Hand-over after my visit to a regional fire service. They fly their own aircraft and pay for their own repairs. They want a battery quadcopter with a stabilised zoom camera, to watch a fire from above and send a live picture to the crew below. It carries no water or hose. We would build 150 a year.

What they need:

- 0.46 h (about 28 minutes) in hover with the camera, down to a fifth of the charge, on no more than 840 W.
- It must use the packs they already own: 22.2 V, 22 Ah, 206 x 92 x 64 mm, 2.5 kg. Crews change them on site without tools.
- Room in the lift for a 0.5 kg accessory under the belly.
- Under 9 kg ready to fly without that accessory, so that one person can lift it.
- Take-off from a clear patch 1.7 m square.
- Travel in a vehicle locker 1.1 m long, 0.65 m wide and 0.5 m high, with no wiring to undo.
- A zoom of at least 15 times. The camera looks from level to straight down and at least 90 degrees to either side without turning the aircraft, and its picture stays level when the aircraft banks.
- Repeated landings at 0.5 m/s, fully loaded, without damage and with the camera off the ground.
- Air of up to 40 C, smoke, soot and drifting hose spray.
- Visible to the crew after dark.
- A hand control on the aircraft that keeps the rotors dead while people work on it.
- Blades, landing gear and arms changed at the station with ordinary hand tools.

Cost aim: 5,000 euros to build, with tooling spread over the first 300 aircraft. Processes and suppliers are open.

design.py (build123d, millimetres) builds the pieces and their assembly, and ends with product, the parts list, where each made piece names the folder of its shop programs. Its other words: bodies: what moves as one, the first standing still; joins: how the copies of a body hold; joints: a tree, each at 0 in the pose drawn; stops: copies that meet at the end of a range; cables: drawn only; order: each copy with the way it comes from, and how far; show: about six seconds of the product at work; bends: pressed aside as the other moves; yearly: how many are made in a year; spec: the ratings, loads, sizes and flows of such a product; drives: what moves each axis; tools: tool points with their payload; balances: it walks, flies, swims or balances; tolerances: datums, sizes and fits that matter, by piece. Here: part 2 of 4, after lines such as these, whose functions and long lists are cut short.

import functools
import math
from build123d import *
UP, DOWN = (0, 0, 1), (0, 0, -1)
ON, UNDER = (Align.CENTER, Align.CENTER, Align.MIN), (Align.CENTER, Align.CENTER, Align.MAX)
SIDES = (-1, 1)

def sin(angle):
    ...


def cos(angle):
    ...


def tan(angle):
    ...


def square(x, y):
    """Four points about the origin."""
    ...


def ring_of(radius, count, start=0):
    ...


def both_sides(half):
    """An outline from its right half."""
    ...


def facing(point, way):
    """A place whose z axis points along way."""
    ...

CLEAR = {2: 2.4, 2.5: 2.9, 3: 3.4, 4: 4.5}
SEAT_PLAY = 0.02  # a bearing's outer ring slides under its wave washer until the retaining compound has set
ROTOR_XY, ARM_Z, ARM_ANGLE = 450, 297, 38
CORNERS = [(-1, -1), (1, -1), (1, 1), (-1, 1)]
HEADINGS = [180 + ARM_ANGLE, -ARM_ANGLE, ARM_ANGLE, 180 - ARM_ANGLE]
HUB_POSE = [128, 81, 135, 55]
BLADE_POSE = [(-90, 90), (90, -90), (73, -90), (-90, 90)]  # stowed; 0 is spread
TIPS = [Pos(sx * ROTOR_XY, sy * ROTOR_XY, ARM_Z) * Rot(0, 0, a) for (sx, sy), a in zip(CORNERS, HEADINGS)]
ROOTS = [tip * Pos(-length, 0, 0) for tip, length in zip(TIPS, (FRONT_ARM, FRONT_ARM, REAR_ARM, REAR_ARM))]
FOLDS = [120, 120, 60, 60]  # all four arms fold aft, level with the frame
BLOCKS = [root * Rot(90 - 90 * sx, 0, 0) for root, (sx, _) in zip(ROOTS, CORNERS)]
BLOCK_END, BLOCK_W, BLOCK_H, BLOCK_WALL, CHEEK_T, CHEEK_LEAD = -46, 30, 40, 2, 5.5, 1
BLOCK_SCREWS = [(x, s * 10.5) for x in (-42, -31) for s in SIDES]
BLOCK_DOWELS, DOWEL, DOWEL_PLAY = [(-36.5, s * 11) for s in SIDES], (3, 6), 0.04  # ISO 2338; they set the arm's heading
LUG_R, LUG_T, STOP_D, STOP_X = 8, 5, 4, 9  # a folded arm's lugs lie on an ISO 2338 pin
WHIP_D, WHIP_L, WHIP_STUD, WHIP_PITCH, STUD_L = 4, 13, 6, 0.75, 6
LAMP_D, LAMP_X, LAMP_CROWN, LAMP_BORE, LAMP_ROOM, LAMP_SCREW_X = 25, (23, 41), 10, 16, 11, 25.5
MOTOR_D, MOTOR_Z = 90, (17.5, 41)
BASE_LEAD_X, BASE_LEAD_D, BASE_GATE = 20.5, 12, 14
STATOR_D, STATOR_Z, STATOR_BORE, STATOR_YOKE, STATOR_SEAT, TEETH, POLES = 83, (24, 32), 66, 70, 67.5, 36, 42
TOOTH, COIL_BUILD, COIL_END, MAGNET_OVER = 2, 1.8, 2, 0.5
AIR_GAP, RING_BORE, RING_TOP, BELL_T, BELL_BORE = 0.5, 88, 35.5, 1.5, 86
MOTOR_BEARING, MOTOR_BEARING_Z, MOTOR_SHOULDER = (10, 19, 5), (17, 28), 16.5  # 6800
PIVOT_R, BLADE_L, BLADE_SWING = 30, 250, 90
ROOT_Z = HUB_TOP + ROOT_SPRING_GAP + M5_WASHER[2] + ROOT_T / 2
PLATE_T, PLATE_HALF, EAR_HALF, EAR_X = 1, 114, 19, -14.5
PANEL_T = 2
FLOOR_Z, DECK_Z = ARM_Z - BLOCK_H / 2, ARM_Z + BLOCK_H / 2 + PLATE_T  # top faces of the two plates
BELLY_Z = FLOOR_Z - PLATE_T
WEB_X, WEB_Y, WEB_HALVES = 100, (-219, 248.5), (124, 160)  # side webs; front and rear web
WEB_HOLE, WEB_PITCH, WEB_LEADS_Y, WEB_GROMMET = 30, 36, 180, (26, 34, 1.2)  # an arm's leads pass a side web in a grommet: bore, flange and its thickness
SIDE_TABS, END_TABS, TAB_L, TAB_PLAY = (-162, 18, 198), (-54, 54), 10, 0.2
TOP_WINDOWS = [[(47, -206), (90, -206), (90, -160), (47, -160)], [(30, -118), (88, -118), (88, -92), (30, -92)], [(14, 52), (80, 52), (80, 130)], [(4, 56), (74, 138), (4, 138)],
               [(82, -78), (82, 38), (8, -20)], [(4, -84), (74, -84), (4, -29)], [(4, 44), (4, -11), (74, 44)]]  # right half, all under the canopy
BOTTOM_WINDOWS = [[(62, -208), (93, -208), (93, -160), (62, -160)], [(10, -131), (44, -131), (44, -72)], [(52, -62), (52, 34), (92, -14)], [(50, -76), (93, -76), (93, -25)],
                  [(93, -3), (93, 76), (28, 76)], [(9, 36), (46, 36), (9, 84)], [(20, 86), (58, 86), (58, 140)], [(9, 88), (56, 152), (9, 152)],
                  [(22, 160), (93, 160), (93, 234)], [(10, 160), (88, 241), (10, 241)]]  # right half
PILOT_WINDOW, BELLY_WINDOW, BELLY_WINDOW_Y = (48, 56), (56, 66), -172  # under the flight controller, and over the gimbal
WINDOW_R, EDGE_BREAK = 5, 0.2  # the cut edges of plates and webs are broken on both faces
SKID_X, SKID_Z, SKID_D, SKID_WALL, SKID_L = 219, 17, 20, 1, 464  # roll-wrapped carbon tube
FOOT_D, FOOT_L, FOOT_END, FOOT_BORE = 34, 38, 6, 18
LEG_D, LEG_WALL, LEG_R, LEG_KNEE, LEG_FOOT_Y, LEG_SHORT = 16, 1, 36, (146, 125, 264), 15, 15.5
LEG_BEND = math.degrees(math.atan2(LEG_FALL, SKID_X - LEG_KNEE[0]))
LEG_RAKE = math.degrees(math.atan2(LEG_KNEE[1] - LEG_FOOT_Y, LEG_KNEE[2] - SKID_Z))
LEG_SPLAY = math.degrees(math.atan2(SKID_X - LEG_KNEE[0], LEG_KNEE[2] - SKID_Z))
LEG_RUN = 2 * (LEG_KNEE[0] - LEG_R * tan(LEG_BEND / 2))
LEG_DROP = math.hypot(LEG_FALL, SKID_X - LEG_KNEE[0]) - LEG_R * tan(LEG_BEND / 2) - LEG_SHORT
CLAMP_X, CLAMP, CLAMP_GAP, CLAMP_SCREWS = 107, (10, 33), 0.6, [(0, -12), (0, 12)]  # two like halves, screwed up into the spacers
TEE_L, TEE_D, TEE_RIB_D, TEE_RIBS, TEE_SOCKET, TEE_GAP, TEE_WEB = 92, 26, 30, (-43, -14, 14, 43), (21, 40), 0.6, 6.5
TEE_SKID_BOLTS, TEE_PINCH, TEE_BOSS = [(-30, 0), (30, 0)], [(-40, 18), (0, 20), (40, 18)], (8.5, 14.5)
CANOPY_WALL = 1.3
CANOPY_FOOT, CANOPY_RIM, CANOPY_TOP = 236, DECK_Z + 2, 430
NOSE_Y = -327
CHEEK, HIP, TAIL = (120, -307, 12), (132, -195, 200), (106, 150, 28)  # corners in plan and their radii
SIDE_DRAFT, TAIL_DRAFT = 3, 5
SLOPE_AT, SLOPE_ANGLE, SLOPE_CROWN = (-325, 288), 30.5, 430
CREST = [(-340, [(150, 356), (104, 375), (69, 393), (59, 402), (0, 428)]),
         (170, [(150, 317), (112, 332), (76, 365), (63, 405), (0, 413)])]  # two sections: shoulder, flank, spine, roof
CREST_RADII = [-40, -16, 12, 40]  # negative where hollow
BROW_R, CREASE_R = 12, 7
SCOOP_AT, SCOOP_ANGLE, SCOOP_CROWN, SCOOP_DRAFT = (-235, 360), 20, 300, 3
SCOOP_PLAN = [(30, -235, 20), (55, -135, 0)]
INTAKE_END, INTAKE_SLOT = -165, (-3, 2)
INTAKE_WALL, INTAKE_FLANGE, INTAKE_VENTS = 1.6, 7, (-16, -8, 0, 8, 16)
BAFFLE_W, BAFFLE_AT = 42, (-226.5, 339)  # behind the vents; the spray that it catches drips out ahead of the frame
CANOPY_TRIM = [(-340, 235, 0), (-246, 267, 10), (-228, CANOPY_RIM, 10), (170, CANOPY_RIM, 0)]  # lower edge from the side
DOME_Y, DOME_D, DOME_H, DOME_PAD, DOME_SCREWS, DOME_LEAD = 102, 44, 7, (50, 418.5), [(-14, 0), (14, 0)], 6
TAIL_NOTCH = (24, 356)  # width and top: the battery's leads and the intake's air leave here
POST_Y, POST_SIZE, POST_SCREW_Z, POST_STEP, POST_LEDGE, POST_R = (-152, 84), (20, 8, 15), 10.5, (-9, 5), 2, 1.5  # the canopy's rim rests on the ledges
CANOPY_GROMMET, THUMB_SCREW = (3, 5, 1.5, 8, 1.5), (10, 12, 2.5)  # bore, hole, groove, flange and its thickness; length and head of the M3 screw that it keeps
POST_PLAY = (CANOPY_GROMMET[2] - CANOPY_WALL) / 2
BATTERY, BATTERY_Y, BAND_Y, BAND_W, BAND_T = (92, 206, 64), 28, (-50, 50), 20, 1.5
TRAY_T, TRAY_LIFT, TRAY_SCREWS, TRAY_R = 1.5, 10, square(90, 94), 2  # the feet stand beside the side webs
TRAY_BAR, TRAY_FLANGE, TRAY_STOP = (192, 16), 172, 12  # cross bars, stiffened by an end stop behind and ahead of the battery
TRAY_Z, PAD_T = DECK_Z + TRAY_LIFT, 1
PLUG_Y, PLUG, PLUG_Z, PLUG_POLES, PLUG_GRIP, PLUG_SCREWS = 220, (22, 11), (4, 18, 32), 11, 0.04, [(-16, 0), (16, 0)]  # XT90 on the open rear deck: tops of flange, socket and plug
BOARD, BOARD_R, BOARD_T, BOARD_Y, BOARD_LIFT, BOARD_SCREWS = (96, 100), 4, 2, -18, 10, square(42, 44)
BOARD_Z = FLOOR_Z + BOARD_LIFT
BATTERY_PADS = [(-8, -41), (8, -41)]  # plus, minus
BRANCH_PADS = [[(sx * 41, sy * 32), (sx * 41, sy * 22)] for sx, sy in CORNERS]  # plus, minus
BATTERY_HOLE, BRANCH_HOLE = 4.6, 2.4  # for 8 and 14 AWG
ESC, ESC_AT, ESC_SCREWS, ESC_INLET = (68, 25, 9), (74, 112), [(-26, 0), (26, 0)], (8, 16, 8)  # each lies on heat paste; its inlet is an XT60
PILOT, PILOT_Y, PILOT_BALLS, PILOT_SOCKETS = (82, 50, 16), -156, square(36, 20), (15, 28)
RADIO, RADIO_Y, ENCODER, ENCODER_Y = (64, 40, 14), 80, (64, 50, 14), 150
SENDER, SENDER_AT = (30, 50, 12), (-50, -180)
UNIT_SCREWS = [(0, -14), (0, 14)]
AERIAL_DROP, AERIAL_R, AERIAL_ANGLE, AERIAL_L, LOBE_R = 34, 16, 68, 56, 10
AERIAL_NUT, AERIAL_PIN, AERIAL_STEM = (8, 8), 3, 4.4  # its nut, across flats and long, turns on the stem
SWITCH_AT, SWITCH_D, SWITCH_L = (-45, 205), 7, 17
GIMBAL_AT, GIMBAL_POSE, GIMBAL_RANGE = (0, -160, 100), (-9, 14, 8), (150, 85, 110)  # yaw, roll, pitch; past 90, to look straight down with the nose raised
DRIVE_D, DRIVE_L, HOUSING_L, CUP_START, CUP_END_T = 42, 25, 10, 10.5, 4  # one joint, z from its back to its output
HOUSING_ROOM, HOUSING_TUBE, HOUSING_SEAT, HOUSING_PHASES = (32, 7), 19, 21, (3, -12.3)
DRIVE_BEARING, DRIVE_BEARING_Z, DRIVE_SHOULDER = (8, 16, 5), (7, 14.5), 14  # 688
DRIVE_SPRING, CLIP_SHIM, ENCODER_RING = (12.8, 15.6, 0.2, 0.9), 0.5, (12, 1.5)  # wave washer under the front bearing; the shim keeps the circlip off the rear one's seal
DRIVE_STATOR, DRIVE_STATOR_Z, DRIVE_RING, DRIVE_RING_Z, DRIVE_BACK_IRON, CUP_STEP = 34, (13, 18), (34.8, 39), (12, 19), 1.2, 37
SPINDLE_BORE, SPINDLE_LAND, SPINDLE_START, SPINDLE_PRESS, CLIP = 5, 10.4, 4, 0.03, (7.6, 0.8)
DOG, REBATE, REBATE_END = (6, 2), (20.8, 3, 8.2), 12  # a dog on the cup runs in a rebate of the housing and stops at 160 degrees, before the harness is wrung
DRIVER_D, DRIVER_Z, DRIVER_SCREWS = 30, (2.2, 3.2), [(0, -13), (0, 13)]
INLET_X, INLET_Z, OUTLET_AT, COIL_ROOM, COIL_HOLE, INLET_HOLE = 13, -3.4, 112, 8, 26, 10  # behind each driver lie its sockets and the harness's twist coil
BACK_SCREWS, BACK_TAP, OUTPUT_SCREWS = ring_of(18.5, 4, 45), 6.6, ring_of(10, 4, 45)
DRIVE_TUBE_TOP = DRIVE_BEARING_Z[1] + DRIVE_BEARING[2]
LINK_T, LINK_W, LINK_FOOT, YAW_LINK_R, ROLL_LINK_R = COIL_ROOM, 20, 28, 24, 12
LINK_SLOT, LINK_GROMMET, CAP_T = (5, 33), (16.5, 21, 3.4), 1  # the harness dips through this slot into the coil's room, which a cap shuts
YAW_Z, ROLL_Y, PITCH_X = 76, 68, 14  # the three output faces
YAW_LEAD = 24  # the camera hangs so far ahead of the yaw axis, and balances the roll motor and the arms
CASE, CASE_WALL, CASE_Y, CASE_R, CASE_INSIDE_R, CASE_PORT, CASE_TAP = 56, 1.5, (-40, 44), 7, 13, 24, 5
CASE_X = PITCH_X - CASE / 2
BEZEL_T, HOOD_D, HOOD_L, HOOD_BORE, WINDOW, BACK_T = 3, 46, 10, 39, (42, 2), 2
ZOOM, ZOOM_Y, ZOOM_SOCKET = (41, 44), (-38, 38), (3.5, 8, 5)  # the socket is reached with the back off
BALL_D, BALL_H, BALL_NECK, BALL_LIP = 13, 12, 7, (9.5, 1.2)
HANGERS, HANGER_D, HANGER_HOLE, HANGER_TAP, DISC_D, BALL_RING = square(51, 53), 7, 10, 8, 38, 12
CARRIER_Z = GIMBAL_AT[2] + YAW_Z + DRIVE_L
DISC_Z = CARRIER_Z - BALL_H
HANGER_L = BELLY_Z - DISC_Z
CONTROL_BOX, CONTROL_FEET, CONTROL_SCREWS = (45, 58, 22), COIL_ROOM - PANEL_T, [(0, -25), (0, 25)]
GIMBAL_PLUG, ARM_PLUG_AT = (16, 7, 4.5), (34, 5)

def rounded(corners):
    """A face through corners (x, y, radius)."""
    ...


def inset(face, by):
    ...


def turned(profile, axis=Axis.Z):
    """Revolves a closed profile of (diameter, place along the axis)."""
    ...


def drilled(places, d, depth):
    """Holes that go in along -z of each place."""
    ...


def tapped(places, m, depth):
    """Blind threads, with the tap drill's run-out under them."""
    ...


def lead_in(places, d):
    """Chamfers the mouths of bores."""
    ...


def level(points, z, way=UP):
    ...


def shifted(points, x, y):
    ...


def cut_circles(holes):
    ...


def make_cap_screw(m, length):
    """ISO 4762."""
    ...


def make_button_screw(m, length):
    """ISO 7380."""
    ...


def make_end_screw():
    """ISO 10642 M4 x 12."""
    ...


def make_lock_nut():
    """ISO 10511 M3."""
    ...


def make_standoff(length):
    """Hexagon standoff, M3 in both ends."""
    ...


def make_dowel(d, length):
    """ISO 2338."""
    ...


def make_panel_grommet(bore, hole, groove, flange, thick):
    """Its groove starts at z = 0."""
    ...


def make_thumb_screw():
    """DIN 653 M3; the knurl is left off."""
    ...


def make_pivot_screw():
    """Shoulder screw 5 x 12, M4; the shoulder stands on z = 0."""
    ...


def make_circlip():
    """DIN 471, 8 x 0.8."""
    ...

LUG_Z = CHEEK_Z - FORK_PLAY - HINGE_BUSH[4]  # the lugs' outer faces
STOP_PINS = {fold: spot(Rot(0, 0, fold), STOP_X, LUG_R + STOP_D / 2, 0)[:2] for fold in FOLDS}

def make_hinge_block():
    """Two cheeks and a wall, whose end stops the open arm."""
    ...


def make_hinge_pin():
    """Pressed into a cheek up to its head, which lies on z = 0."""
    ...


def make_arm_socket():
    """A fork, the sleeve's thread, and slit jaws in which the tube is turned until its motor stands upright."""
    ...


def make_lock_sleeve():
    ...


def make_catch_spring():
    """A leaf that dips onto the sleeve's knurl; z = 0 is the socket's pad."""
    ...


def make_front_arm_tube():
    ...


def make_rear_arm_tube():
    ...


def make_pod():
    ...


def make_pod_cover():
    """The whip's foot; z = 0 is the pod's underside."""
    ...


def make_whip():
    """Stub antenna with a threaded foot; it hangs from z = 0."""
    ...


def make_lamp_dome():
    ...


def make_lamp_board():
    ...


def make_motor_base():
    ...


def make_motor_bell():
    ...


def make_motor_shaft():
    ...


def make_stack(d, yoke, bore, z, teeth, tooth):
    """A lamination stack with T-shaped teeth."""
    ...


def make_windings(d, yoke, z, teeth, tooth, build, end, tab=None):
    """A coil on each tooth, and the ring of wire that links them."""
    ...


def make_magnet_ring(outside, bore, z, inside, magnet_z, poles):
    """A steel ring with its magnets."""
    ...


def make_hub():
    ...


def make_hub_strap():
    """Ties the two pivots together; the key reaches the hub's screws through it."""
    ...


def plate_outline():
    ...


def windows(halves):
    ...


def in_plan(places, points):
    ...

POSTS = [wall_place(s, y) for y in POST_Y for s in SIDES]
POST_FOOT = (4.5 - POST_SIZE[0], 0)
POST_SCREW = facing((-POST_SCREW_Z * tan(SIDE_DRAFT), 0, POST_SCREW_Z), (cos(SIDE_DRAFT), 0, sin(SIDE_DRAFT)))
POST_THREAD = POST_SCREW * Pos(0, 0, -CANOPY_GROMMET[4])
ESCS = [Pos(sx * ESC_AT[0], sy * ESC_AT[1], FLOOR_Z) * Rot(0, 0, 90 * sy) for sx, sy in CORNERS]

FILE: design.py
CLAMPS = [Pos(sx * CLAMP_X, sy * LEG_KNEE[1], LEG_KNEE[2]) for sx, sy in CORNERS]
SPACERS = in_plan(CLAMPS, CLAMP_SCREWS)
TAB_SLOTS = [*[Pos(s * WEB_X, y) * Rot(0, 0, 90) for s in SIDES for y in SIDE_TABS], *[Pos(x, y) for y in WEB_Y for x in END_TABS]]
HANGER_XY = shifted(HANGERS, *GIMBAL_AT[:2])
UNIT_XY = [*shifted(UNIT_SCREWS, 0, RADIO_Y), *shifted(UNIT_SCREWS, 0, ENCODER_Y)]
FRAME_HOLES, DOWEL_XY = [*in_plan(ROOTS, BLOCK_SCREWS), *SPACERS], in_plan(ROOTS, BLOCK_DOWELS)
TOP_HOLES = [([*FRAME_HOLES, *shifted(TRAY_SCREWS, 0, BATTERY_Y), *in_plan(POSTS, [POST_FOOT]), *shifted(PLUG_SCREWS, 0, PLUG_Y)], CLEAR[3]),
             (shifted(PILOT_BALLS, 0, PILOT_Y), BALL_NECK), ([SWITCH_AT], SWITCH_D + 0.2)]
BOTTOM_HOLES = [([*FRAME_HOLES, *HANGER_XY, *shifted(BOARD_SCREWS, 0, BOARD_Y), *in_plan(ESCS, ESC_SCREWS), *UNIT_XY, *shifted(UNIT_SCREWS, *SENDER_AT)], CLEAR[3]),
                (DOWEL_XY, DOWEL[0] + DOWEL_PLAY)]


def cut_tab_slots():
    with Locations(*TAB_SLOTS):
        Rectangle(TAB_L + TAB_PLAY, PLATE_T + TAB_PLAY, mode=Mode.SUBTRACT)


def make_top_plate():
    with BuildPart() as plate:
        with BuildSketch():
            add(plate_outline())
            add(windows(TOP_WINDOWS), mode=Mode.SUBTRACT)
            with Locations((0, PLUG_Y)):
                RectangleRounded(PLUG[0] + 0.6, PLUG[1] + 0.6, 2.5, mode=Mode.SUBTRACT)
            with Locations((0, PILOT_Y)):
                RectangleRounded(*PILOT_WINDOW, WINDOW_R, mode=Mode.SUBTRACT)
            cut_tab_slots()
            cut_circles(TOP_HOLES)
        extrude(amount=PLATE_T)
    return plate.part


def make_bottom_plate():
    with BuildPart() as plate:
        with BuildSketch():
            add(plate_outline())
            add(windows(BOTTOM_WINDOWS), mode=Mode.SUBTRACT)
            with Locations((0, BELLY_WINDOW_Y)):
                RectangleRounded(*BELLY_WINDOW, WINDOW_R, mode=Mode.SUBTRACT)
            cut_tab_slots()
            cut_circles(BOTTOM_HOLES)
        extrude(amount=PLATE_T)
    return plate.part


SIDE_WEB_ENDS = (WEB_Y[0] + PLATE_T / 2, WEB_Y[1] - PLATE_T / 2)


def web_holes(start, end, crossings=()):
    """A row of holes that leaves the ends, and the places where another web butts on, whole."""
    row = [k * WEB_PITCH for k in range(math.ceil(start / WEB_PITCH), math.floor(end / WEB_PITCH) + 1)]
    return [([(x, 0) for x in row if all(abs(x - edge) > WEB_HOLE / 2 + 5 for edge in (start, end, *crossings))], WEB_HOLE)]


SIDE_WEB_HOLES = web_holes(*SIDE_WEB_ENDS)
FRONT_WEB_HOLES, REAR_WEB_HOLES = (web_holes(-half, half, (-WEB_X, WEB_X)) for half in WEB_HALVES)


def make_web(start, end, tabs, holes):
    """Lies flat, with x along it and y up; its tabs stand in both plates."""
    with BuildPart() as web:
        with BuildSketch():
            with Locations(((start + end) / 2, 0)):
                Rectangle(end - start, BLOCK_H)
            with Locations(*[(x, 0) for x in tabs]):
                Rectangle(TAB_L, BLOCK_H + 2 * PLATE_T)
            cut_circles(holes)
        extrude(amount=PLATE_T)
    return web.part


def make_side_web():
    return make_web(*SIDE_WEB_ENDS, SIDE_TABS, SIDE_WEB_HOLES)


def make_front_web():
    return make_web(-WEB_HALVES[0], WEB_HALVES[0], END_TABS, FRONT_WEB_HOLES)


def make_rear_web():
    return make_web(-WEB_HALVES[1], WEB_HALVES[1], END_TABS, REAR_WEB_HOLES)


TRAY_FLAT = BATTERY[1] / 2 + PAD_T - TRAY_R  # where the two bends start


def tray_plan(flange):
    """The tray, with so much flange beyond the start of each bend."""
    with BuildSketch() as plan:
        Rectangle(BATTERY[0], 2 * TRAY_FLAT)
        with Locations(*[(0, s * (TRAY_FLAT - TRAY_BAR[1] / 2)) for s in SIDES]):
            RectangleRounded(*TRAY_BAR, 6)
        with Locations(*[(0, s * (TRAY_FLAT + flange / 2 - 3)) for s in SIDES]):
            Rectangle(TRAY_FLANGE, flange + 6)
        with GridLocations(40, 58, 2, 3):
            RectangleRounded(32, 50, 4, mode=Mode.SUBTRACT)
        cut_circles([(TRAY_SCREWS, CLEAR[3])])
    return plan.sketch


def trough(thick, radius):
    """The centre line of a sheet that is turned up at both ends of the battery."""
    with BuildLine() as line:
        Line((-TRAY_FLAT, thick / 2), (TRAY_FLAT, thick / 2))
        for side in SIDES:
            bend = JernArc((side * TRAY_FLAT, thick / 2), (side, 0), radius + thick / 2, 90 * side)
            Line(bend @ 1, ((bend @ 1).X, TRAY_STOP))
    return line.edges()


def make_battery_tray():
    with BuildPart() as tray:
        with BuildSketch(Plane.YZ):
            trace(trough(TRAY_T, TRAY_R), TRAY_T)
            Rectangle(2 * TRAY_FLAT, TRAY_STOP, mode=Mode.SUBTRACT)
        extrude(amount=TRAY_FLANGE / 2, both=True)
        extrude(tray_plan(0), TRAY_T)
    return tray.part


def make_battery_pad():
    """Lines the tray and its end stops."""
    with BuildPart() as pad:
        with BuildSketch(Plane.YZ):
            trace(trough(PAD_T, TRAY_R - PAD_T), PAD_T)
        extrude(amount=BATTERY[0] / 2, both=True)
    return pad.part


PILOT_PLATE_HOLES = [(PILOT_BALLS, BALL_NECK)]


def make_controller_plate():
    with BuildPart() as plate:
        with BuildSketch():
            RectangleRounded(2 * PILOT_BALLS[3][0] + 16, 2 * PILOT_BALLS[3][1] + 16, 8)
            cut_circles(PILOT_PLATE_HOLES)
        extrude(amount=PANEL_T)
    return plate.part


def make_canopy_post():
    length, width, height = POST_SIZE
    (back, foot), ledge = POST_STEP, CANOPY_RIM - DECK_Z
    face = [(-CANOPY_GROMMET[4] / cos(SIDE_DRAFT) - z * tan(SIDE_DRAFT), z) for z in (ledge, height)]
    outline = rounded([(-length, 0, 0), (POST_LEDGE, 0, 0), (POST_LEDGE, ledge, 0), (*face[0], POST_R), (*face[1], 0), (back, height, 0), (back, foot, POST_R), (-length, foot, 0)])
    with BuildPart() as post:
        extrude(Plane.XZ * outline, width / 2, both=True)
        drilled([POST_THREAD], 3, -back)
        drilled(level([POST_FOOT], foot), 3, foot)
    return post.part


def make_power_board():
    with BuildPart() as board:
        with BuildSketch():
            RectangleRounded(*BOARD, BOARD_R)
            cut_circles([(BOARD_SCREWS, 3.2), (BATTERY_PADS, BATTERY_HOLE), (sum(BRANCH_PADS, []), BRANCH_HOLE)])
        extrude(amount=BOARD_T)
    return board.part


# ---- landing gear
CLAMP_TOP = BELLY_Z - LEG_KNEE[2]
LEG_END = (-LEG_RUN / 2 - LEG_R * sin(LEG_BEND) - LEG_DROP * cos(LEG_BEND), -LEG_R * (1 - cos(LEG_BEND)) - LEG_DROP * sin(LEG_BEND))
TEE_RAKE = math.degrees(math.atan2(LEG_KNEE[1] - LEG_FOOT_Y, (LEG_KNEE[2] - SKID_Z) / cos(LEG_SPLAY)))


def make_clamp_half():
    """x runs along the hoop; two halves face each other across z = 0."""
    with BuildPart() as half:
        with BuildSketch(Plane.YZ):
            with Locations((0, CLAMP_TOP)):
                Rectangle(CLAMP[1], CLAMP_TOP - CLAMP_GAP / 2, align=(Align.CENTER, Align.MAX))
            Circle(LEG_D / 2, mode=Mode.SUBTRACT)
        extrude(amount=CLAMP[0] / 2, both=True)
        drilled(level(CLAMP_SCREWS, CLAMP_TOP), CLEAR[3], CLAMP_TOP)
    return half.part


def make_leg_hoop():
    """A left and a right leg in one tube, whose top lies on the x axis."""
    with BuildPart() as hoop:
        with BuildLine(Plane.XZ):
            rise = PolarLine(LEG_END, LEG_DROP, LEG_BEND)
            knee = JernArc(rise @ 1, rise % 1, LEG_R, -LEG_BEND)
            run = PolarLine(knee @ 1, LEG_RUN, 0)
            knee = JernArc(run @ 1, run % 1, LEG_R, -LEG_BEND)
            PolarLine(knee @ 1, LEG_DROP, -LEG_BEND)
        with BuildSketch(Plane((LEG_END[0], 0, LEG_END[1]), z_dir=(cos(LEG_BEND), 0, sin(LEG_BEND)))):
            Circle(LEG_D / 2)
            Circle(LEG_D / 2 - LEG_WALL, mode=Mode.SUBTRACT)
        sweep()
    return hoop.part


def make_tee_half():
    """x runs along the skid, y up the legs; two halves face each other across z = 0."""
    legs = [facing((s * LEG_FOOT_Y, 0, 0), (s * sin(TEE_RAKE), cos(TEE_RAKE), 0)) for s in SIDES]
    with BuildPart() as half:
        with Locations(Rot(0, 90, 0)):
            Cylinder(TEE_D / 2, TEE_L)
        with Locations(*[Pos(x, 0, 0) * Rot(0, 90, 0) for x in TEE_RIBS]):
            Cylinder(TEE_RIB_D / 2, 4)
        with Locations(*legs):
            Cylinder(TEE_SOCKET[0] / 2, TEE_SOCKET[1], align=ON)
        extrude(rounded(both_sides([(TEE_L / 2 - 0.5, 0, 0), (TEE_L / 2 - 0.5, 24, 5), (LEG_FOOT_Y + 14, 28, 0)])), TEE_WEB)
        with Locations(*TEE_SKID_BOLTS):
            Cylinder(TEE_BOSS[0] / 2, TEE_BOSS[1], align=ON)
        split(bisect_by=Plane.XY.offset(TEE_GAP / 2))
        drilled([facing((TEE_L, 0, 0), (1, 0, 0))], SKID_D, 2 * TEE_L)
        drilled([leg * Pos(0, 0, TEE_SOCKET[1]) for leg in legs], LEG_D, TEE_SOCKET[1] - LEG_SHORT + 0.3)
        drilled(level([*TEE_SKID_BOLTS, *TEE_PINCH], TEE_BOSS[1]), CLEAR[3], TEE_BOSS[1])
    return half.part


SKID_HOLES = level(TEE_SKID_BOLTS, SKID_D / 2)


def make_skid():
    """The holes are drilled through the tee's at fitting."""
    with BuildPart() as skid:
        turned([(SKID_D, -SKID_L / 2), (SKID_D, SKID_L / 2), (SKID_D - 2 * SKID_WALL, SKID_L / 2), (SKID_D - 2 * SKID_WALL, -SKID_L / 2)], Axis.X)
        drilled(SKID_HOLES, CLEAR[3], SKID_D)
    return skid.part


def make_skid_sleeve():
    """Its mouth is at z = 0."""
    with BuildPart() as sleeve:
        turned([(FOOT_BORE, 0), (FOOT_D, 0), (FOOT_D - 0.8, FOOT_L), (0, FOOT_L), (0, FOOT_L - FOOT_END), (FOOT_BORE, FOOT_L - FOOT_END)])
        fillet(sleeve.edges().filter_by(GeomType.CIRCLE).sort_by(Axis.Z)[-1], 3.5)
    return sleeve.part


# ---- canopy
CANOPY_SCREWS = [post * POST_SCREW * Pos(0, 0, CANOPY_WALL + POST_PLAY) for post in POSTS]
CANOPY_HOLES = [(CANOPY_SCREWS, CANOPY_GROMMET[1]), (level(shifted(DOME_SCREWS, 0, DOME_Y), DOME_PAD[1]), CLEAR[3]), (level([(0, DOME_Y)], DOME_PAD[1]), DOME_LEAD)]


def crest_section(y, half, depth):
    with BuildSketch() as section:
        Polygon(*both_sides([(half[0][0], CANOPY_FOOT - 30), *half]), align=None)
    return Plane.XZ.offset(-y) * inset(section.sketch.face(), depth)


def canopy_plan(z, depth):
    side, tail = ((z - CANOPY_FOOT) * tan(a) for a in (SIDE_DRAFT, TAIL_DRAFT))
    corners = both_sides([CHEEK, HIP, (TAIL[0], TAIL[1] - tail + side, TAIL[2])])
    with BuildSketch() as plan:
        with BuildLine():
            Polyline(*[c[:2] for c in corners])
            ThreePointArc(corners[-1][:2], (0, NOSE_Y), corners[0][:2])
        make_face()
        for x, y, r in corners:
            fillet(plan.vertices().sort_by_distance((x, y, 0))[0], r)
    return Pos(0, 0, z) * inset(plan.sketch.face(), side + depth)


def under_slope(at, angle, crown, depth):
    """All that lies depth or more under a crowned slope that rises aft through the point at (y, z)."""
    plane = Plane((0, *at), x_dir=(1, 0, 0), z_dir=(0, cos(angle), sin(angle)))
    with BuildPart() as slope:
        with BuildSketch(plane.offset(-300)):
            with Locations((0, crown)):
                Circle(crown - depth)
        extrude(amount=1000)
    return slope.part


def creases(part):
    """The edges at which a solid's faces meet at an angle."""
    def kinked(edge):
        faces = [f for f in part.faces() if any(edge.is_same(e) for e in f.edges())]
        return len(faces) == 2 and faces[0].normal_at(edge @ 0.5).get_angle(faces[1].normal_at(edge @ 0.5)) > 3
    return [e for e in part.edges() if kinked(e)]


def scoop_plan(grow):
    return inset(rounded(both_sides(SCOOP_PLAN)), -grow)


def intake_band(inner, outer, short=0):
    """The U round the scoop, from inner to outer beyond its outline, as a tall prism."""
    with BuildPart() as band:
        extrude(scoop_plan(outer), CANOPY_TOP, dir=UP)
        extrude(scoop_plan(inner), CANOPY_TOP, dir=UP, mode=Mode.SUBTRACT)
        split(bisect_by=Plane.XZ.offset(short - INTAKE_END), keep=Keep.TOP)
    return band.part


@functools.cache
def canopy_form(depth):
    """The canopy as a solid, depth under its outer skin."""
    with BuildPart() as scoop:
        loft([Pos(0, 0, z) * scoop_plan(-depth + (SCOOP_AT[1] - z) * tan(SCOOP_DRAFT)) for z in (SCOOP_AT[1] - 35, SCOOP_AT[1] + 45)], ruled=True)
        add(under_slope(SCOOP_AT, SCOOP_ANGLE, SCOOP_CROWN, depth), mode=Mode.INTERSECT)
    with BuildPart() as form:
        loft([crest_section(y, half, depth) for y, half in CREST], ruled=True)
        (y0, front), (y1, rear) = CREST
        for a, b, r in zip(front[1:], rear[1:], CREST_RADII):
            middles = {(s * (a[0] + b[0]) / 2, (y0 + y1) / 2, (a[1] + b[1]) / 2) for s in (1, -1)}
            fillet([form.edges().sort_by_distance(m)[0] for m in sorted(middles)], abs(r - depth))
        add(under_slope(SLOPE_AT, SLOPE_ANGLE, SLOPE_CROWN, depth), mode=Mode.INTERSECT)
        fillet([e for e in creases(form.part) if HIP[1] - 30 < e.center().Y < -90 and e.center().Z > CANOPY_RIM and abs(e.center().X) < front[0][0] - 5], BROW_R - depth)
        loft([canopy_plan(z, depth) for z in (CANOPY_FOOT - 4 - depth, CANOPY_TOP)], ruled=True, mode=Mode.INTERSECT)
        fillet([e for e in creases(form.part) if e.center().Z > CANOPY_FOOT + 20], CREASE_R - depth)
        add(scoop.part)
        with Locations((0, DOME_Y, DOME_PAD[1] - depth)):
            Cone(DOME_PAD[0] / 2 + 7 - 0.6 * depth, DOME_PAD[0] / 2 - 0.6 * depth, 12, align=UNDER)
    return form.part


@functools.cache
def make_canopy():
    with BuildPart() as canopy:
        add(canopy_form(0))
        add(canopy_form(CANOPY_WALL), mode=Mode.SUBTRACT)
        extrude(Plane.YZ * rounded([*CANOPY_TRIM, (TAIL[1] + 20, CANOPY_FOOT - 30, 0), (CANOPY_TRIM[0][0], CANOPY_FOOT - 30, 0)]), 150, both=True, mode=Mode.SUBTRACT)
        add(intake_band(*INTAKE_SLOT), mode=Mode.SUBTRACT)
        with Locations((0, TAIL[1], TAIL_NOTCH[1])):
            Box(TAIL_NOTCH[0], 40, TAIL_NOTCH[1] - DECK_Z, align=UNDER, mode=Mode.SUBTRACT)
        for places, d in CANOPY_HOLES:
            drilled([place * Pos(0, 0, 1) for place in places], d, 5)
    return canopy.part


def make_intake():
    """The black U: a vented wall with a flange under the canopy's slope and another under the scoop."""
    gap = CANOPY_WALL + 0.05
    inner, outer = INTAKE_SLOT[0] + 0.3, INTAKE_SLOT[1] - 0.3
    slope, scoop = (functools.partial(under_slope, *crown) for crown in ((SLOPE_AT, SLOPE_ANGLE, SLOPE_CROWN), (SCOOP_AT, SCOOP_ANGLE, SCOOP_CROWN)))
    with BuildPart() as intake:
        add((intake_band(inner, outer, 0.8) & scoop(0.6)) - slope(gap + INTAKE_WALL))
        add((intake_band(outer - 1, outer + INTAKE_FLANGE, 4) & slope(gap)) - slope(gap + INTAKE_WALL + 0.4))
        add((intake_band(inner - INTAKE_FLANGE, inner + 1, 14) & scoop(gap)) - scoop(gap + INTAKE_WALL))
        add(Pos(0, *BAFFLE_AT) * Box(BAFFLE_W, INTAKE_WALL, 40, align=ON, mode=Mode.PRIVATE) & scoop(gap + INTAKE_WALL / 2))
        with BuildSketch(Plane.XZ.offset(-SCOOP_PLAN[0][1])):
            with Locations(*[(x, SCOOP_AT[1] - 11) for x in INTAKE_VENTS]):
                SlotOverall(10, 3, rotation=90)
        extrude(amount=6, both=True, mode=Mode.SUBTRACT)
    return intake.part


# ---- gimbal joint: z runs from the housing's back to the cup's output face
CUP_FLOOR = DRIVE_L - CUP_END_T
HOUSING_OUTSIDE = [(HOUSING_TUBE - 0.05 - 0.6, DRIVE_TUBE_TOP), (HOUSING_TUBE - 0.05, DRIVE_TUBE_TOP - 0.3), (HOUSING_TUBE - 0.05, DRIVE_STATOR_Z[0]), (HOUSING_SEAT, DRIVE_STATOR_Z[0]),
                   (HOUSING_SEAT, HOUSING_L), (DRIVE_D - 0.8, HOUSING_L), (DRIVE_D, HOUSING_L - 0.4), (DRIVE_D, 0)]
DRIVE_SEAT, DRIVE_SPRING_Z = DRIVE_BEARING[1] + SEAT_PLAY, DRIVE_BEARING_Z[1] - DRIVE_SPRING[3]
HOUSING_FRONT = [(DRIVE_SEAT + 0.6, DRIVE_TUBE_TOP), (DRIVE_SEAT, DRIVE_TUBE_TOP - 0.3), (DRIVE_SEAT, DRIVE_SPRING_Z), (DRIVE_SHOULDER, DRIVE_SPRING_Z)]
HOUSING_BACK = [(HOUSING_ROOM[0], 0), HOUSING_ROOM, (DRIVE_SEAT + 0.6, HOUSING_ROOM[1]), (DRIVE_SEAT, HOUSING_ROOM[1] + 0.3),
                (DRIVE_SEAT, DRIVE_BEARING_Z[0] + DRIVE_BEARING[2]), (DRIVE_SHOULDER, DRIVE_BEARING_Z[0] + DRIVE_BEARING[2])]
HOUSING_PHASES_AT = Pos(HOUSING_PHASES[1], 0, HOUSING_L)
DOG_Z = CUP_START - DOG[1]
CUP_OUTSIDE = [(DRIVE_D, DOG_Z), (DRIVE_D, DRIVE_L - 0.6), (DRIVE_D - 1.2, DRIVE_L)]

CUP_INSIDE = [(DRIVE_RING[1] + 0.65, DOG_Z), (DRIVE_RING[1] + 0.65, CUP_START), (DRIVE_RING[1] + 0.05, CUP_START + 0.3), (DRIVE_RING[1] + 0.05, DRIVE_RING_Z[1]), (CUP_STEP, DRIVE_RING_Z[1]), (CUP_STEP, CUP_FLOOR),
              (DRIVE_BEARING[0] + 0.6, CUP_FLOOR), (DRIVE_BEARING[0], CUP_FLOOR + 0.3), (DRIVE_BEARING[0], DRIVE_L)]
CLIP_Z = (DRIVE_BEARING_Z[0] - CLIP_SHIM - CLIP[1] - 0.1, DRIVE_BEARING_Z[0] - CLIP_SHIM)
SPINDLE_BACK = [(DRIVE_BEARING[0] - 0.6, SPINDLE_START), (DRIVE_BEARING[0], SPINDLE_START + 0.3), (DRIVE_BEARING[0], DRIVE_TUBE_TOP), (SPINDLE_LAND, DRIVE_TUBE_TOP)]
SPINDLE_FRONT = [(DRIVE_BEARING[0] - 0.6, DRIVE_L - 0.2), (DRIVE_BEARING[0] + SPINDLE_PRESS, DRIVE_L - 0.8), (DRIVE_BEARING[0] + SPINDLE_PRESS, CUP_FLOOR), (SPINDLE_LAND, CUP_FLOOR)]


def make_gimbal_housing():
    with BuildPart() as housing:
        turned([*HOUSING_OUTSIDE, *HOUSING_BACK, *HOUSING_FRONT[::-1]])
        with BuildSketch(Plane.XY.offset(REBATE[2])):
            SlotArc(Edge.make_circle(REBATE[0], start_angle=REBATE_END, end_angle=360 - REBATE_END), REBATE[1])
        extrude(amount=HOUSING_L - REBATE[2], mode=Mode.SUBTRACT)
        tapped(level(BACK_SCREWS, 0, DOWN), 2, BACK_TAP)
        drilled(level(DRIVER_SCREWS, HOUSING_L), 2, HOUSING_L - HOUSING_ROOM[1])
        drilled([HOUSING_PHASES_AT], HOUSING_PHASES[0], HOUSING_L - HOUSING_ROOM[1])
    return housing.part


def make_gimbal_cup():
    with BuildPart() as cup:
        turned([*CUP_OUTSIDE, *CUP_INSIDE[::-1]])
        with BuildSketch(Plane.XY.offset(DOG_Z)):  # all of the skirt's rim but the dog
            Circle(DRIVE_D)
            Rectangle(DRIVE_D, DOG[0], align=(Align.MAX, Align.CENTER), mode=Mode.SUBTRACT)
        extrude(amount=DOG[1], mode=Mode.SUBTRACT)
        drilled(level(OUTPUT_SCREWS, DRIVE_L), 2, CUP_END_T)
    return cup.part


def make_gimbal_shaft():
    groove = [(DRIVE_BEARING[0], CLIP_Z[0]), (CLIP[0], CLIP_Z[0]), (CLIP[0], CLIP_Z[1]), (DRIVE_BEARING[0], CLIP_Z[1])]
    with BuildPart() as shaft:
        turned([(SPINDLE_BORE, SPINDLE_START), *SPINDLE_BACK[:2], *groove, *SPINDLE_BACK[2:], *SPINDLE_FRONT[::-1], (SPINDLE_BORE, SPINDLE_FRONT[0][1])])
    return shaft.part


OUTLET = Rot(0, 0, OUTLET_AT) * Pos(9, 0, DRIVER_Z[0])


def make_gimbal_driver():
    """Driver and encoder board on two spacers; the harness passes its middle, and the windings' pins enter their socket through it."""
    with BuildPart() as driver:
        turned([(SPINDLE_BORE, DRIVER_Z[0]), (DRIVER_D + 1, DRIVER_Z[0]), (DRIVER_D + 1, DRIVER_Z[1]), (SPINDLE_BORE, DRIVER_Z[1])])
        with Locations(*level(DRIVER_SCREWS, DRIVER_Z[1])):
            Cylinder(2, HOUSING_ROOM[1] - DRIVER_Z[1], align=ON)
        with Locations(*level([(0, 5), (5, 0)], DRIVER_Z[1])):
            Box(3, 3, 0.5, align=ON)  # field sensors
        with Locations((HOUSING_PHASES[1], 0, DRIVER_Z[1] + 1)):
            Box(3.5, 6, DRIVER_Z[1] + 1, align=UNDER)  # phase socket
        with Locations((INLET_X, 0, DRIVER_Z[0])):
            Box(3, 6, DRIVER_Z[0] - INLET_Z + 1, align=UNDER)  # inlet
        with Locations(OUTLET):
            Box(4.5, 3, 2.6, align=UNDER)  # outlet
        drilled(level(DRIVER_SCREWS, HOUSING_ROOM[1]), CLEAR[2], HOUSING_ROOM[1])
    return driver.part


def make_joint_cap():
    with BuildPart() as cap:
        with BuildSketch():
            Circle(DRIVE_D / 2)
            cut_circles([(BACK_SCREWS, CLEAR[2])])
        extrude(amount=CAP_T)
    return cap.part


def make_harness_grommet():
    """A split rubber block in an arm's slot, behind the housing; it grips the harness."""
    start, end, bore = LINK_GROMMET
    with BuildPart() as grommet:
        with BuildSketch(Plane.YZ.offset(start)):
            Rectangle(LINK_SLOT[0], LINK_T, align=(Align.CENTER, Align.MAX))
            with Locations((0, -LINK_T / 2)):
                Circle(bore / 2, mode=Mode.SUBTRACT)
        extrude(amount=end - start)
    return grommet.part


# ---- gimbal arms: a foot on one joint's output, a bend, and a ring on the next joint's back
YAW_LINK = dict(radius=YAW_LINK_R, reach=ROLL_Y + DRIVE_L - YAW_LEAD, drop=YAW_Z - LINK_T)
ROLL_LINK = dict(radius=ROLL_LINK_R, reach=PITCH_X + DRIVE_L, drop=ROLL_Y - LINK_T)


def link_foot(length):
    """A disc with its strip along +x."""
    with BuildSketch() as end:
        Circle(LINK_FOOT / 2)
        Rectangle(length, LINK_W, align=(Align.MIN, Align.CENTER))
    return end.sketch


def link_ring(length):
    """A ring with its slotted strip along +x."""
    with BuildSketch() as end:
        Circle(DRIVE_D / 2)
        Rectangle(length, LINK_W, align=(Align.MIN, Align.CENTER))
        Circle(HOUSING_ROOM[0] / 2, mode=Mode.SUBTRACT)
        SlotOverall(LINK_SLOT[1], LINK_SLOT[0], align=(Align.MIN, Align.CENTER), mode=Mode.SUBTRACT)
    return end.sketch


def link_holes(reach, drop):
    return [*level(OUTPUT_SCREWS, LINK_T), *[facing((reach + LINK_T, y, z - drop), (1, 0, 0)) for y, z in BACK_SCREWS]]


def make_link(radius, reach, drop):
    """The foot lies on z = 0; the ring stands reach along x and drop below."""
    with BuildPart() as link:
        extrude(link_foot(reach - radius), LINK_T)
        with BuildSketch(Plane.XZ):
            with BuildLine():
                JernArc((reach - radius, LINK_T / 2), (1, 0), radius + LINK_T / 2, -90)
            trace(line_width=LINK_T)
        extrude(amount=LINK_W / 2, both=True)
        extrude(Plane((reach, 0, -drop), x_dir=UP, z_dir=(1, 0, 0)) * link_ring(drop - radius), LINK_T)
        drilled(link_holes(reach, drop), CLEAR[2], LINK_T)
        drilled([Pos(0, 0, LINK_T)], SPINDLE_BORE, LINK_T)
    return link.part


def make_yaw_arm():
    return make_link(**YAW_LINK)


def make_roll_arm():
    return make_link(**ROLL_LINK)


# ---- camera: z runs along the case toward the lens; x = CASE / 2 bears on the pitch joint
CASE_Z = (-CASE_Y[1], -CASE_Y[0])
CASE_PORTS = square(CASE_PORT, CASE_PORT)
CASE_END_HOLES = [*level(CASE_PORTS, CASE_Z[1]), *level(CASE_PORTS, CASE_Z[0], DOWN)]
CASE_DRIVE_HOLES, CASE_ZOOM_HOLES = ([facing((s * CASE / 2, y, z), (s, 0, 0)) for y, z in OUTPUT_SCREWS] for s in (1, -1))
CASE_LEAD_AT = facing((CASE / 2, 0, 0), (1, 0, 0))


def make_camera_case():
    with BuildPart() as case:
        with BuildSketch(Plane.XY.offset(CASE_Z[0])):
            RectangleRounded(CASE, CASE, CASE_R)
            RectangleRounded(CASE - 2 * CASE_WALL, CASE - 2 * CASE_WALL, CASE_INSIDE_R, mode=Mode.SUBTRACT)
        extrude(amount=CASE_Z[1] - CASE_Z[0])
        tapped(CASE_END_HOLES, 2, CASE_TAP)
        drilled(CASE_DRIVE_HOLES, CLEAR[2], CASE_WALL)
        drilled(CASE_ZOOM_HOLES, CLEAR[3], CASE_WALL)  # the key reaches the joint's screws through these
        drilled([CASE_LEAD_AT], SPINDLE_BORE, CASE_WALL)
    return case.part


def make_camera_bezel():
    with BuildPart() as bezel:
        with BuildSketch():
            RectangleRounded(CASE, CASE, CASE_R)
            cut_circles([(CASE_PORTS, CLEAR[2])])
        extrude(amount=BEZEL_T)
        Cylinder(HOOD_D / 2, BEZEL_T + HOOD_L, align=ON)
        mouth = [Pos(0, 0, BEZEL_T + HOOD_L)]
        drilled(mouth, HOOD_BORE, BEZEL_T + HOOD_L)
        drilled(mouth, WINDOW[0] + 0.2, WINDOW[1] + 1)
        lead_in(mouth, WINDOW[0] + 0.2)
    return bezel.part


def make_camera_window():
    with BuildPart() as window:
        Cylinder(WINDOW[0] / 2, WINDOW[1], align=ON)
    return window.part


def make_camera_back():
    with BuildPart() as back:
        with BuildSketch():
            RectangleRounded(CASE, CASE, CASE_R)
            cut_circles([(CASE_PORTS, CLEAR[2])])
        extrude(amount=BACK_T)
    return back.part


def make_zoom_block():
    """Zoom camera module with its inertial sensor board behind."""
    feet = [place * Pos(0, 0, -CASE_WALL) for place in CASE_ZOOM_HOLES]
    with BuildPart() as zoom:
        with BuildSketch(Plane.XY.offset(-ZOOM_Y[1])):
            RectangleRounded(*ZOOM, 4)
        extrude(amount=ZOOM_Y[1] - ZOOM_Y[0] - 12)
        Cylinder(18, -ZOOM_Y[0], align=ON)
        drilled([Pos(0, 0, -ZOOM_Y[0])], 30, 1.5)
        with Locations((0, 0, -ZOOM_Y[1])):
            Box(24, 24, 3, align=UNDER)
        with Locations((ZOOM[0] / 2, 0, -ZOOM_Y[1])):
            Box(*ZOOM_SOCKET, align=(Align.MIN, Align.CENTER, Align.MIN))
        with Locations(*feet):
            Cylinder(3, 8, align=UNDER)
        drilled(feet, 3, 6)
    return zoom.part


# ---- damper stage
def ball_ring(x, y):
    """Three balls round a hanger, the first one pointing outward."""
    return shifted(ring_of(BALL_RING, 3, math.degrees(math.atan2(y, x))), x, y)


CARRIER_HOLES = [([p for h in HANGERS for p in ball_ring(*h)], BALL_NECK), (HANGERS, HANGER_HOLE), ([(0, 0)], COIL_HOLE), ([(INLET_X, 0)], INLET_HOLE),
                 (BACK_SCREWS, CLEAR[2]), (CONTROL_SCREWS, CLEAR[3])]
DISC_HOLES = [(ring_of(BALL_RING, 3), BALL_NECK), ([(0, 0)], CLEAR[3])]


def make_damper_plate():
    with BuildPart() as plate:
        with BuildSketch() as plan:
            RectangleRounded(CONTROL_BOX[0] + 7, CONTROL_BOX[1] + 6, 4)
            for x, y in HANGERS[2:]:
                SlotCenterPoint((0, 0), (x, y), 20)
            with Locations(*HANGERS):
                Circle(DISC_D / 2)
            fillet([v for v in plan.vertices() if 20 < abs(v.X) < HANGERS[3][0] and abs(v.Y) < HANGERS[3][1]], 3)
            cut_circles(CARRIER_HOLES)
        extrude(amount=PANEL_T)
    return plate.part


def make_damper_disc():
    with BuildPart() as disc:
        with BuildSketch():
            Circle(DISC_D / 2)
            cut_circles(DISC_HOLES)
        extrude(amount=PANEL_T)
    return disc.part


def make_damper_ball(lower):
    """Hollow silicone ball between z = 0 and BALL_H, with a neck and lip through each plate; the lower one is so thick."""
    def end(z, s, plate):
        return [(3.5, z + s * (plate + BALL_LIP[1])), (BALL_LIP[0] - 1, z + s * (plate + BALL_LIP[1])), (BALL_LIP[0], z + s * plate), (BALL_NECK, z + s * plate), (BALL_NECK, z), (BALL_LIP[0], z)]
    with BuildPart() as ball:
        with BuildSketch(Plane.XZ):
            with BuildLine():
                low, high = (Polyline(*[(d / 2, z) for d, z in end(*e)]) for e in ((0, -1, lower), (BALL_H, 1, PANEL_T)))
                ThreePointArc(low @ 1, (BALL_D / 2, BALL_H / 2), high @ 1)
                Line(low @ 0, high @ 0)
            make_face()
        revolve(axis=Axis.Z)
    return ball.part


def make_hanger():
    with BuildPart() as hanger:
        Cylinder(HANGER_D / 2, HANGER_L, align=ON)
        tapped([Pos(0, 0, HANGER_L), Rot(180, 0, 0)], 3, HANGER_TAP)
    return hanger.part


# ---- bought units
def make_unit(size, screws, fins=0, feet=0):
    """An electronic unit in its case, standing on z = 0, with M3 threads underneath."""
    with BuildPart() as unit:
        with BuildSketch(Plane.XY.offset(feet)):
            RectangleRounded(*size[:2], 2.5)
        extrude(amount=size[2] - feet)
        if feet:
            with Locations(*screws):
                Cylinder(3.5, feet, align=ON)
        if fins:
            with Locations((0, 0, size[2])):
                with GridLocations(1, size[1] / (fins + 1), 1, fins):
                    Box(0.6 * size[0], 1.6, 2, align=UNDER, mode=Mode.SUBTRACT)
        drilled(level(screws, 0, DOWN), 3, 5.5)
    return unit.part


def make_speed_controller():
    with BuildPart() as controller:
        add(make_unit(ESC, ESC_SCREWS, fins=5))
        with Locations((-ESC[0] / 2, 0, ESC[2] / 2)):
            Box(*ESC_INLET, align=(Align.MAX, Align.CENTER, Align.CENTER))
    return controller.part


def make_flight_controller():
    """On its pad of foam tape, with two rows of sockets on top."""
    with BuildPart() as controller:
        Box(PILOT[0] - 24, PILOT[1] - 4, 2, align=ON)
        with BuildSketch(Plane.XY.offset(2)):
            RectangleRounded(*PILOT[:2], 5)
        extrude(amount=PILOT[2] - 2)
        chamfer(controller.edges().group_by(Axis.Z)[-1], 1.5)
        with Locations((0, 0, PILOT[2])):
            with GridLocations(*PILOT_SOCKETS, 5, 2):
                Box(11, 4.5, 1.5, align=UNDER, mode=Mode.SUBTRACT)
    return controller.part


def make_battery():
    with BuildPart() as battery:
        Box(*BATTERY, align=ON)
        fillet(battery.edges(), 4)
    return battery.part


def make_battery_band():
    """Hook-and-loop strap round the battery and its tray."""
    height = BATTERY[2] + PAD_T + TRAY_T
    with BuildPart() as band:
        with BuildSketch(Plane.XZ):
            with Locations((0, height / 2)):
                RectangleRounded(BATTERY[0] + 2 * BAND_T, height + 2 * BAND_T, BAND_T)
                Rectangle(BATTERY[0], height, mode=Mode.SUBTRACT)
        extrude(amount=BAND_W / 2, both=True)
    return band.part


def make_battery_socket():
    """XT90 panel socket; its flange stands on z = 0."""
    with BuildPart() as socket:
        with BuildSketch():
            SlotCenterToCenter(2 * PLUG_SCREWS[1][0], PLUG[1] + 3)
        extrude(amount=PLUG_Z[0])
        with BuildSketch():
            RectangleRounded(*PLUG, 2.5)
        extrude(amount=PLUG_Z[1])
        with BuildSketch(Plane.XY.offset(PLUG_Z[1])):
            RectangleRounded(PLUG[0] - 3, PLUG[1] - 3, 1.5)
        extrude(amount=-10, mode=Mode.SUBTRACT)
        drilled(level(PLUG_SCREWS, PLUG_Z[0]), 3, PLUG_Z[0])
    return socket.part


def make_battery_plug():
    with BuildPart() as plug:
        with BuildSketch(Plane.XY.offset(PLUG_Z[1])):
            RectangleRounded(PLUG[0] - 3 + PLUG_GRIP, PLUG[1] - 3 + PLUG_GRIP, 1.5)
        extrude(amount=-10)
        with BuildSketch(Plane.XY.offset(PLUG_Z[1])):
            RectangleRounded(*PLUG, 2.5)
        extrude(amount=PLUG_Z[2] - PLUG_Z[1])
    return plug.part


def make_dome():
    """Satellite receiver and compass."""
    with BuildPart() as dome:
        Cone(DOME_D / 2, DOME_D / 2 - 3, DOME_H, align=ON)
        fillet(dome.edges().sort_by(Axis.Z)[-1], 5)
        drilled(level(DOME_SCREWS, 0, DOWN), 3, 5.5)
    return dome.part


def make_video_sender():
    with BuildPart() as sender:
        add(make_unit(SENDER, UNIT_SCREWS))
        drilled([Pos(0, 0, SENDER[2])], WHIP_STUD, STUD_L + 1)
    return sender.part


def make_video_aerial():
    """Cloverleaf antenna on a bent stem; it hangs from z = 0."""
    with BuildPart() as aerial:
        with BuildLine(Plane.XZ):
            drop = Line((0, -AERIAL_NUT[1]), (0, -AERIAL_DROP))
            bend = JernArc(drop @ 1, drop % 1, AERIAL_R, -AERIAL_ANGLE)
            stem = PolarLine(bend @ 1, AERIAL_L, -90 - AERIAL_ANGLE)
        with BuildSketch(Plane.XY.offset(-AERIAL_NUT[1])):
            Circle(AERIAL_STEM / 2)
        sweep()
        turned([(0, STUD_L + 1), (AERIAL_STEM, STUD_L + 1), (AERIAL_STEM, STUD_L), (AERIAL_PIN, STUD_L), (AERIAL_PIN, -AERIAL_NUT[1]), (0, -AERIAL_NUT[1])])
        head = facing(stem @ 1, stem % 1)
        with Locations(head):
            Cylinder(4, 9)
        with Locations(*[head * Rot(0, 0, a) * Pos(LOBE_R + 2, 0, 0) * Rot(45, 0, 0) for a in (0, 90, 180, 270)]):
            Torus(LOBE_R, 0.9)
    return aerial.part


def make_aerial_nut():
    """Turns on the antenna's stem, and presses its head onto the floor of the socket."""
    with BuildPart() as nut:
        with BuildSketch():
            RegularPolygon(AERIAL_NUT[0] / 2, 6, major_radius=False)
        extrude(amount=-AERIAL_NUT[1])
        Cylinder(WHIP_STUD / 2, STUD_L, align=ON)
        drilled([Pos(0, 0, STUD_L)], AERIAL_PIN + 0.1, STUD_L + AERIAL_NUT[1])
    return nut.part


def make_gimbal_plug():
    with BuildPart() as plug:
        Box(*GIMBAL_PLUG, align=ON)
        chamfer(plug.edges().group_by(Axis.Z)[-1], 0.6)
    return plug.part


def make_safety_switch():
    """Panel push switch; its shoulder is at z = 0."""
    with BuildPart() as switch:
        turned([(0, 10), (4, 10), (4, 6), (SWITCH_D, 6), (SWITCH_D, 0), (9.5, 0), (9.5, 5 - SWITCH_L), (0, 5 - SWITCH_L)])
        with Locations(*level([(-2, 0), (2, 0)], -SWITCH_L)):
            Box(2, 0.6, 5, align=ON)
    return switch.part


def make_switch_nut():
    with BuildPart() as nut:
        with BuildSketch():
            RegularPolygon(5, 6, major_radius=False)
            Circle(SWITCH_D / 2, mode=Mode.SUBTRACT)
        extrude(amount=2)
    return nut.part


# ---- places
def placed(frames, places):
    return [frame * place for frame in frames for place in places]


def lifted(places, by):
    return [place * Pos(0, 0, by) for place in places]


FLIP = Rot(180, 0, 0)
ROTORS = [tip * Rot(0, 0, pose - heading) for tip, pose, heading in zip(TIPS, HUB_POSE, HEADINGS)]
PIVOT_PLACES = [Rot(0, 0, a) * Pos(PIVOT_R, 0, 0) for a in (0, 180)]
BLADES = [[rotor * pivot * Pos(0, 0, ROOT_Z) * Rot(0, 0, a) for pivot, a in zip(PIVOT_PLACES, poses)] for rotor, poses in zip(ROTORS, BLADE_POSE)]
LAMP_BOARDS = [tip * Pos(LAMP_X[0], 0, 0) * Plane.YZ.location for tip in TIPS]
HOOPS = [Pos(0, s * LEG_KNEE[1], LEG_KNEE[2]) * Rot(-s * LEG_RAKE, 0, 0) for s in SIDES]
TEE_HEADS = [*level(TEE_SKID_BOLTS, TEE_BOSS[1]), *level(TEE_PINCH, TEE_WEB)]
TEE_NUTS = [*level(TEE_SKID_BOLTS, -TEE_BOSS[1], DOWN), *level(TEE_PINCH, -TEE_WEB, DOWN)]
SIDE_WEBS = [Plane((s * WEB_X - PLATE_T / 2, 0, ARM_Z), x_dir=(0, 1, 0), z_dir=(1, 0, 0)).location for s in SIDES]
END_WEBS = [Pos(0, y + PLATE_T / 2, ARM_Z) * Plane.XZ.location for y in WEB_Y]
WEB_GROMMETS = [SIDE_WEBS[sx > 0] * Pos(sy * WEB_LEADS_Y, 0, 0) for sx, sy in CORNERS]
LUGS = [Pos(0, 0, LUG_Z), facing((0, 0, -LUG_Z), DOWN)]
DOME_SEATS = level(shifted(DOME_SCREWS, 0, DOME_Y), DOME_PAD[1] - CANOPY_WALL, DOWN)
TEES = [Plane((s * SKID_X, 0, SKID_Z), x_dir=(0, s, 0), z_dir=(s * cos(LEG_SPLAY), 0, sin(LEG_SPLAY))).location for s in SIDES]
FEET = placed(TEES, [facing((s * (SKID_L / 2 + FOOT_END - FOOT_L), 0, 0), (s, 0, 0)) for s in SIDES])
TRAY = Pos(0, BATTERY_Y, TRAY_Z)
POWER_BOARD = Pos(0, BOARD_Y, BOARD_Z) * Rot(0, 0, 180)
INLET = Pos(0, PLUG_Y, DECK_Z - PLATE_T - PLUG_Z[0])
PILOT_PLATE = Pos(0, PILOT_Y, DECK_Z + BALL_H)
SENDER_PLACE = Pos(*SENDER_AT, BELLY_Z) * FLIP
CARRIER = Pos(*GIMBAL_AT[:2], CARRIER_Z)
DISCS = [Pos(x + GIMBAL_AT[0], y + GIMBAL_AT[1], DISC_Z - PANEL_T) * Rot(0, 0, math.degrees(math.atan2(y, x))) for x, y in HANGERS]
YAW = Pos(*GIMBAL_AT) * Rot(0, 0, GIMBAL_POSE[0])
HEAD = YAW * Pos(0, -YAW_LEAD, 0)
ROLL = HEAD * Rot(0, GIMBAL_POSE[1], 0)
PITCHED = ROLL * Rot(GIMBAL_POSE[2], 0, 0)
YAW_JOINT = Plane((0, 0, YAW_Z + DRIVE_L), x_dir=(1, 0, 0), z_dir=DOWN).location
ROLL_JOINT = Plane((0, ROLL_Y + DRIVE_L, 0), x_dir=UP, z_dir=(0, -1, 0)).location
PITCH_JOINT = Plane((PITCH_X + DRIVE_L, 0, 0), x_dir=(0, 1, 0), z_dir=(-1, 0, 0)).location
HOUSINGS = [Pos(*GIMBAL_AT) * YAW_JOINT, HEAD * ROLL_JOINT, ROLL * PITCH_JOINT]
CUPS = [YAW * YAW_JOINT, ROLL * ROLL_JOINT, PITCHED * PITCH_JOINT]
YAW_ARM = YAW * Pos(0, 0, YAW_Z - LINK_T) * Rot(0, 0, 90)
ROLL_ARM = ROLL * Plane((0, ROLL_Y - LINK_T, 0), x_dir=(1, 0, 0), z_dir=(0, 1, 0)).location
CAMERA = PITCHED * Pos(CASE_X, 0, 0) * Plane.XZ.location
BEZEL = CAMERA * Pos(0, 0, CASE_Z[1])
CONTROL = CARRIER * Pos(0, 0, PANEL_T)
PLUG_PLACES = [CONTROL * Pos(CONTROL_BOX[0] / 2, 0, CONTROL_BOX[2] / 2) * Plane.YZ.location, YAW_ARM * Pos(*ARM_PLUG_AT, 0) * FLIP]

if __name__ == "__main__":
    m3x6, m3x8, m2x6, m2x8, nut = make_button_screw(3, 6), make_button_screw(3, 8), make_cap_screw(2, 6), make_cap_screw(2, 8), make_lock_nut()
    deck_ball, ball, thumb_screw, cap, gland = make_damper_ball(PLATE_T), make_damper_ball(PANEL_T), make_thumb_screw(), make_joint_cap(), make_harness_grommet()
    block, socket, sleeve, pin, catch = make_hinge_block(), make_arm_socket(), make_lock_sleeve(), make_hinge_pin(), make_catch_spring()
    front_tube, rear_tube, pod, cover, whip, dome, lamp = make_front_arm_tube(), make_rear_arm_tube(), make_pod(), make_pod_cover(), make_whip(), make_lamp_dome(), make_lamp_board()
    base, bell, shaft, hub, strap, pivot, end_screw = make_motor_base(), make_motor_bell(), make_motor_shaft(), make_hub(), make_hub_strap(), make_pivot_screw(), make_end_screw()
    stator = make_stack(STATOR_D, STATOR_YOKE, STATOR_BORE, STATOR_Z, TEETH, TOOTH)
    windings = make_windings(STATOR_D, STATOR_YOKE, STATOR_Z, TEETH, TOOTH, COIL_BUILD, COIL_END, tab=BASE_LEAD_X)
    rotor_ring = make_magnet_ring(MOTOR_D, RING_BORE, (MOTOR_Z[0], RING_TOP), STATOR_D + 2 * AIR_GAP, (STATOR_Z[0] - MAGNET_OVER, STATOR_Z[1] + MAGNET_OVER), POLES)
    web, clamp, hoop, tee, skid, foot, post = make_side_web(), make_clamp_half(), make_leg_hoop(), make_tee_half(), make_skid(), make_skid_sleeve(), make_canopy_post()
    esc, band, hanger, disc, plug = make_speed_controller(), make_battery_band(), make_hanger(), make_damper_disc(), make_gimbal_plug()
    housing, cup, spindle, driver, clip = make_gimbal_housing(), make_gimbal_cup(), make_gimbal_shaft(), make_gimbal_driver(), make_circlip()
    small_stator = make_stack(DRIVE_STATOR, HOUSING_SEAT + 1, HOUSING_TUBE, DRIVE_STATOR_Z, 12, 2.2)
    small_windings = make_windings(DRIVE_STATOR, HOUSING_SEAT + 1, DRIVE_STATOR_Z, 12, 2.2, 1.5, 1.5)
    small_ring = make_magnet_ring(DRIVE_RING[1], DRIVE_RING[1] - 2 * DRIVE_BACK_IRON, DRIVE_RING_Z, DRIVE_RING[0], (DRIVE_STATOR_Z[0] - MAGNET_OVER, DRIVE_STATOR_Z[1] + MAGNET_OVER), 14)
    motor_seats, drive_seats = ([Pos(0, 0, z) for z in seats] for seats in (MOTOR_BEARING_Z, DRIVE_BEARING_Z))
    assembly = Compound(children=[
        Pos(0, 0, BELLY_Z) * make_bottom_plate(),  # Bottom plate-1
        Pos(0, 0, DECK_Z - PLATE_T) * make_top_plate(),  # Top plate-1
        *[place * web for place in SIDE_WEBS],  # Side web
        END_WEBS[0] * make_front_web(),  # Front web-1
        END_WEBS[1] * make_rear_web(),  # Rear web-1
        *[place * make_panel_grommet(WEB_GROMMET[0], WEB_HOLE, PLATE_T, *WEB_GROMMET[1:]) for place in WEB_GROMMETS],  # Web grommet
        *[place * make_standoff(BLOCK_H) for place in level(SPACERS, FLOOR_Z)],  # Spacer
        *[place * m3x8 for place in level(SPACERS, DECK_Z)],  # Spacer screw
        *[place * block for place in BLOCKS],  # Hinge block
        *[place * make_dowel(*DOWEL) for place in level(DOWEL_XY, BELLY_Z)],  # Hinge dowel
        *[place * m3x6 for place in level(in_plan(ROOTS, BLOCK_SCREWS), BELLY_Z, DOWN)],  # Lower hinge screw
        *[place * m3x6 for place in level(in_plan(ROOTS, BLOCK_SCREWS), DECK_Z)],  # Upper hinge screw
        *[place * Pos(*STOP_PINS[fold], -BLOCK_H / 2) * make_dowel(STOP_D, BLOCK_H) for place, fold in zip(BLOCKS, FOLDS)],  # Stop pin
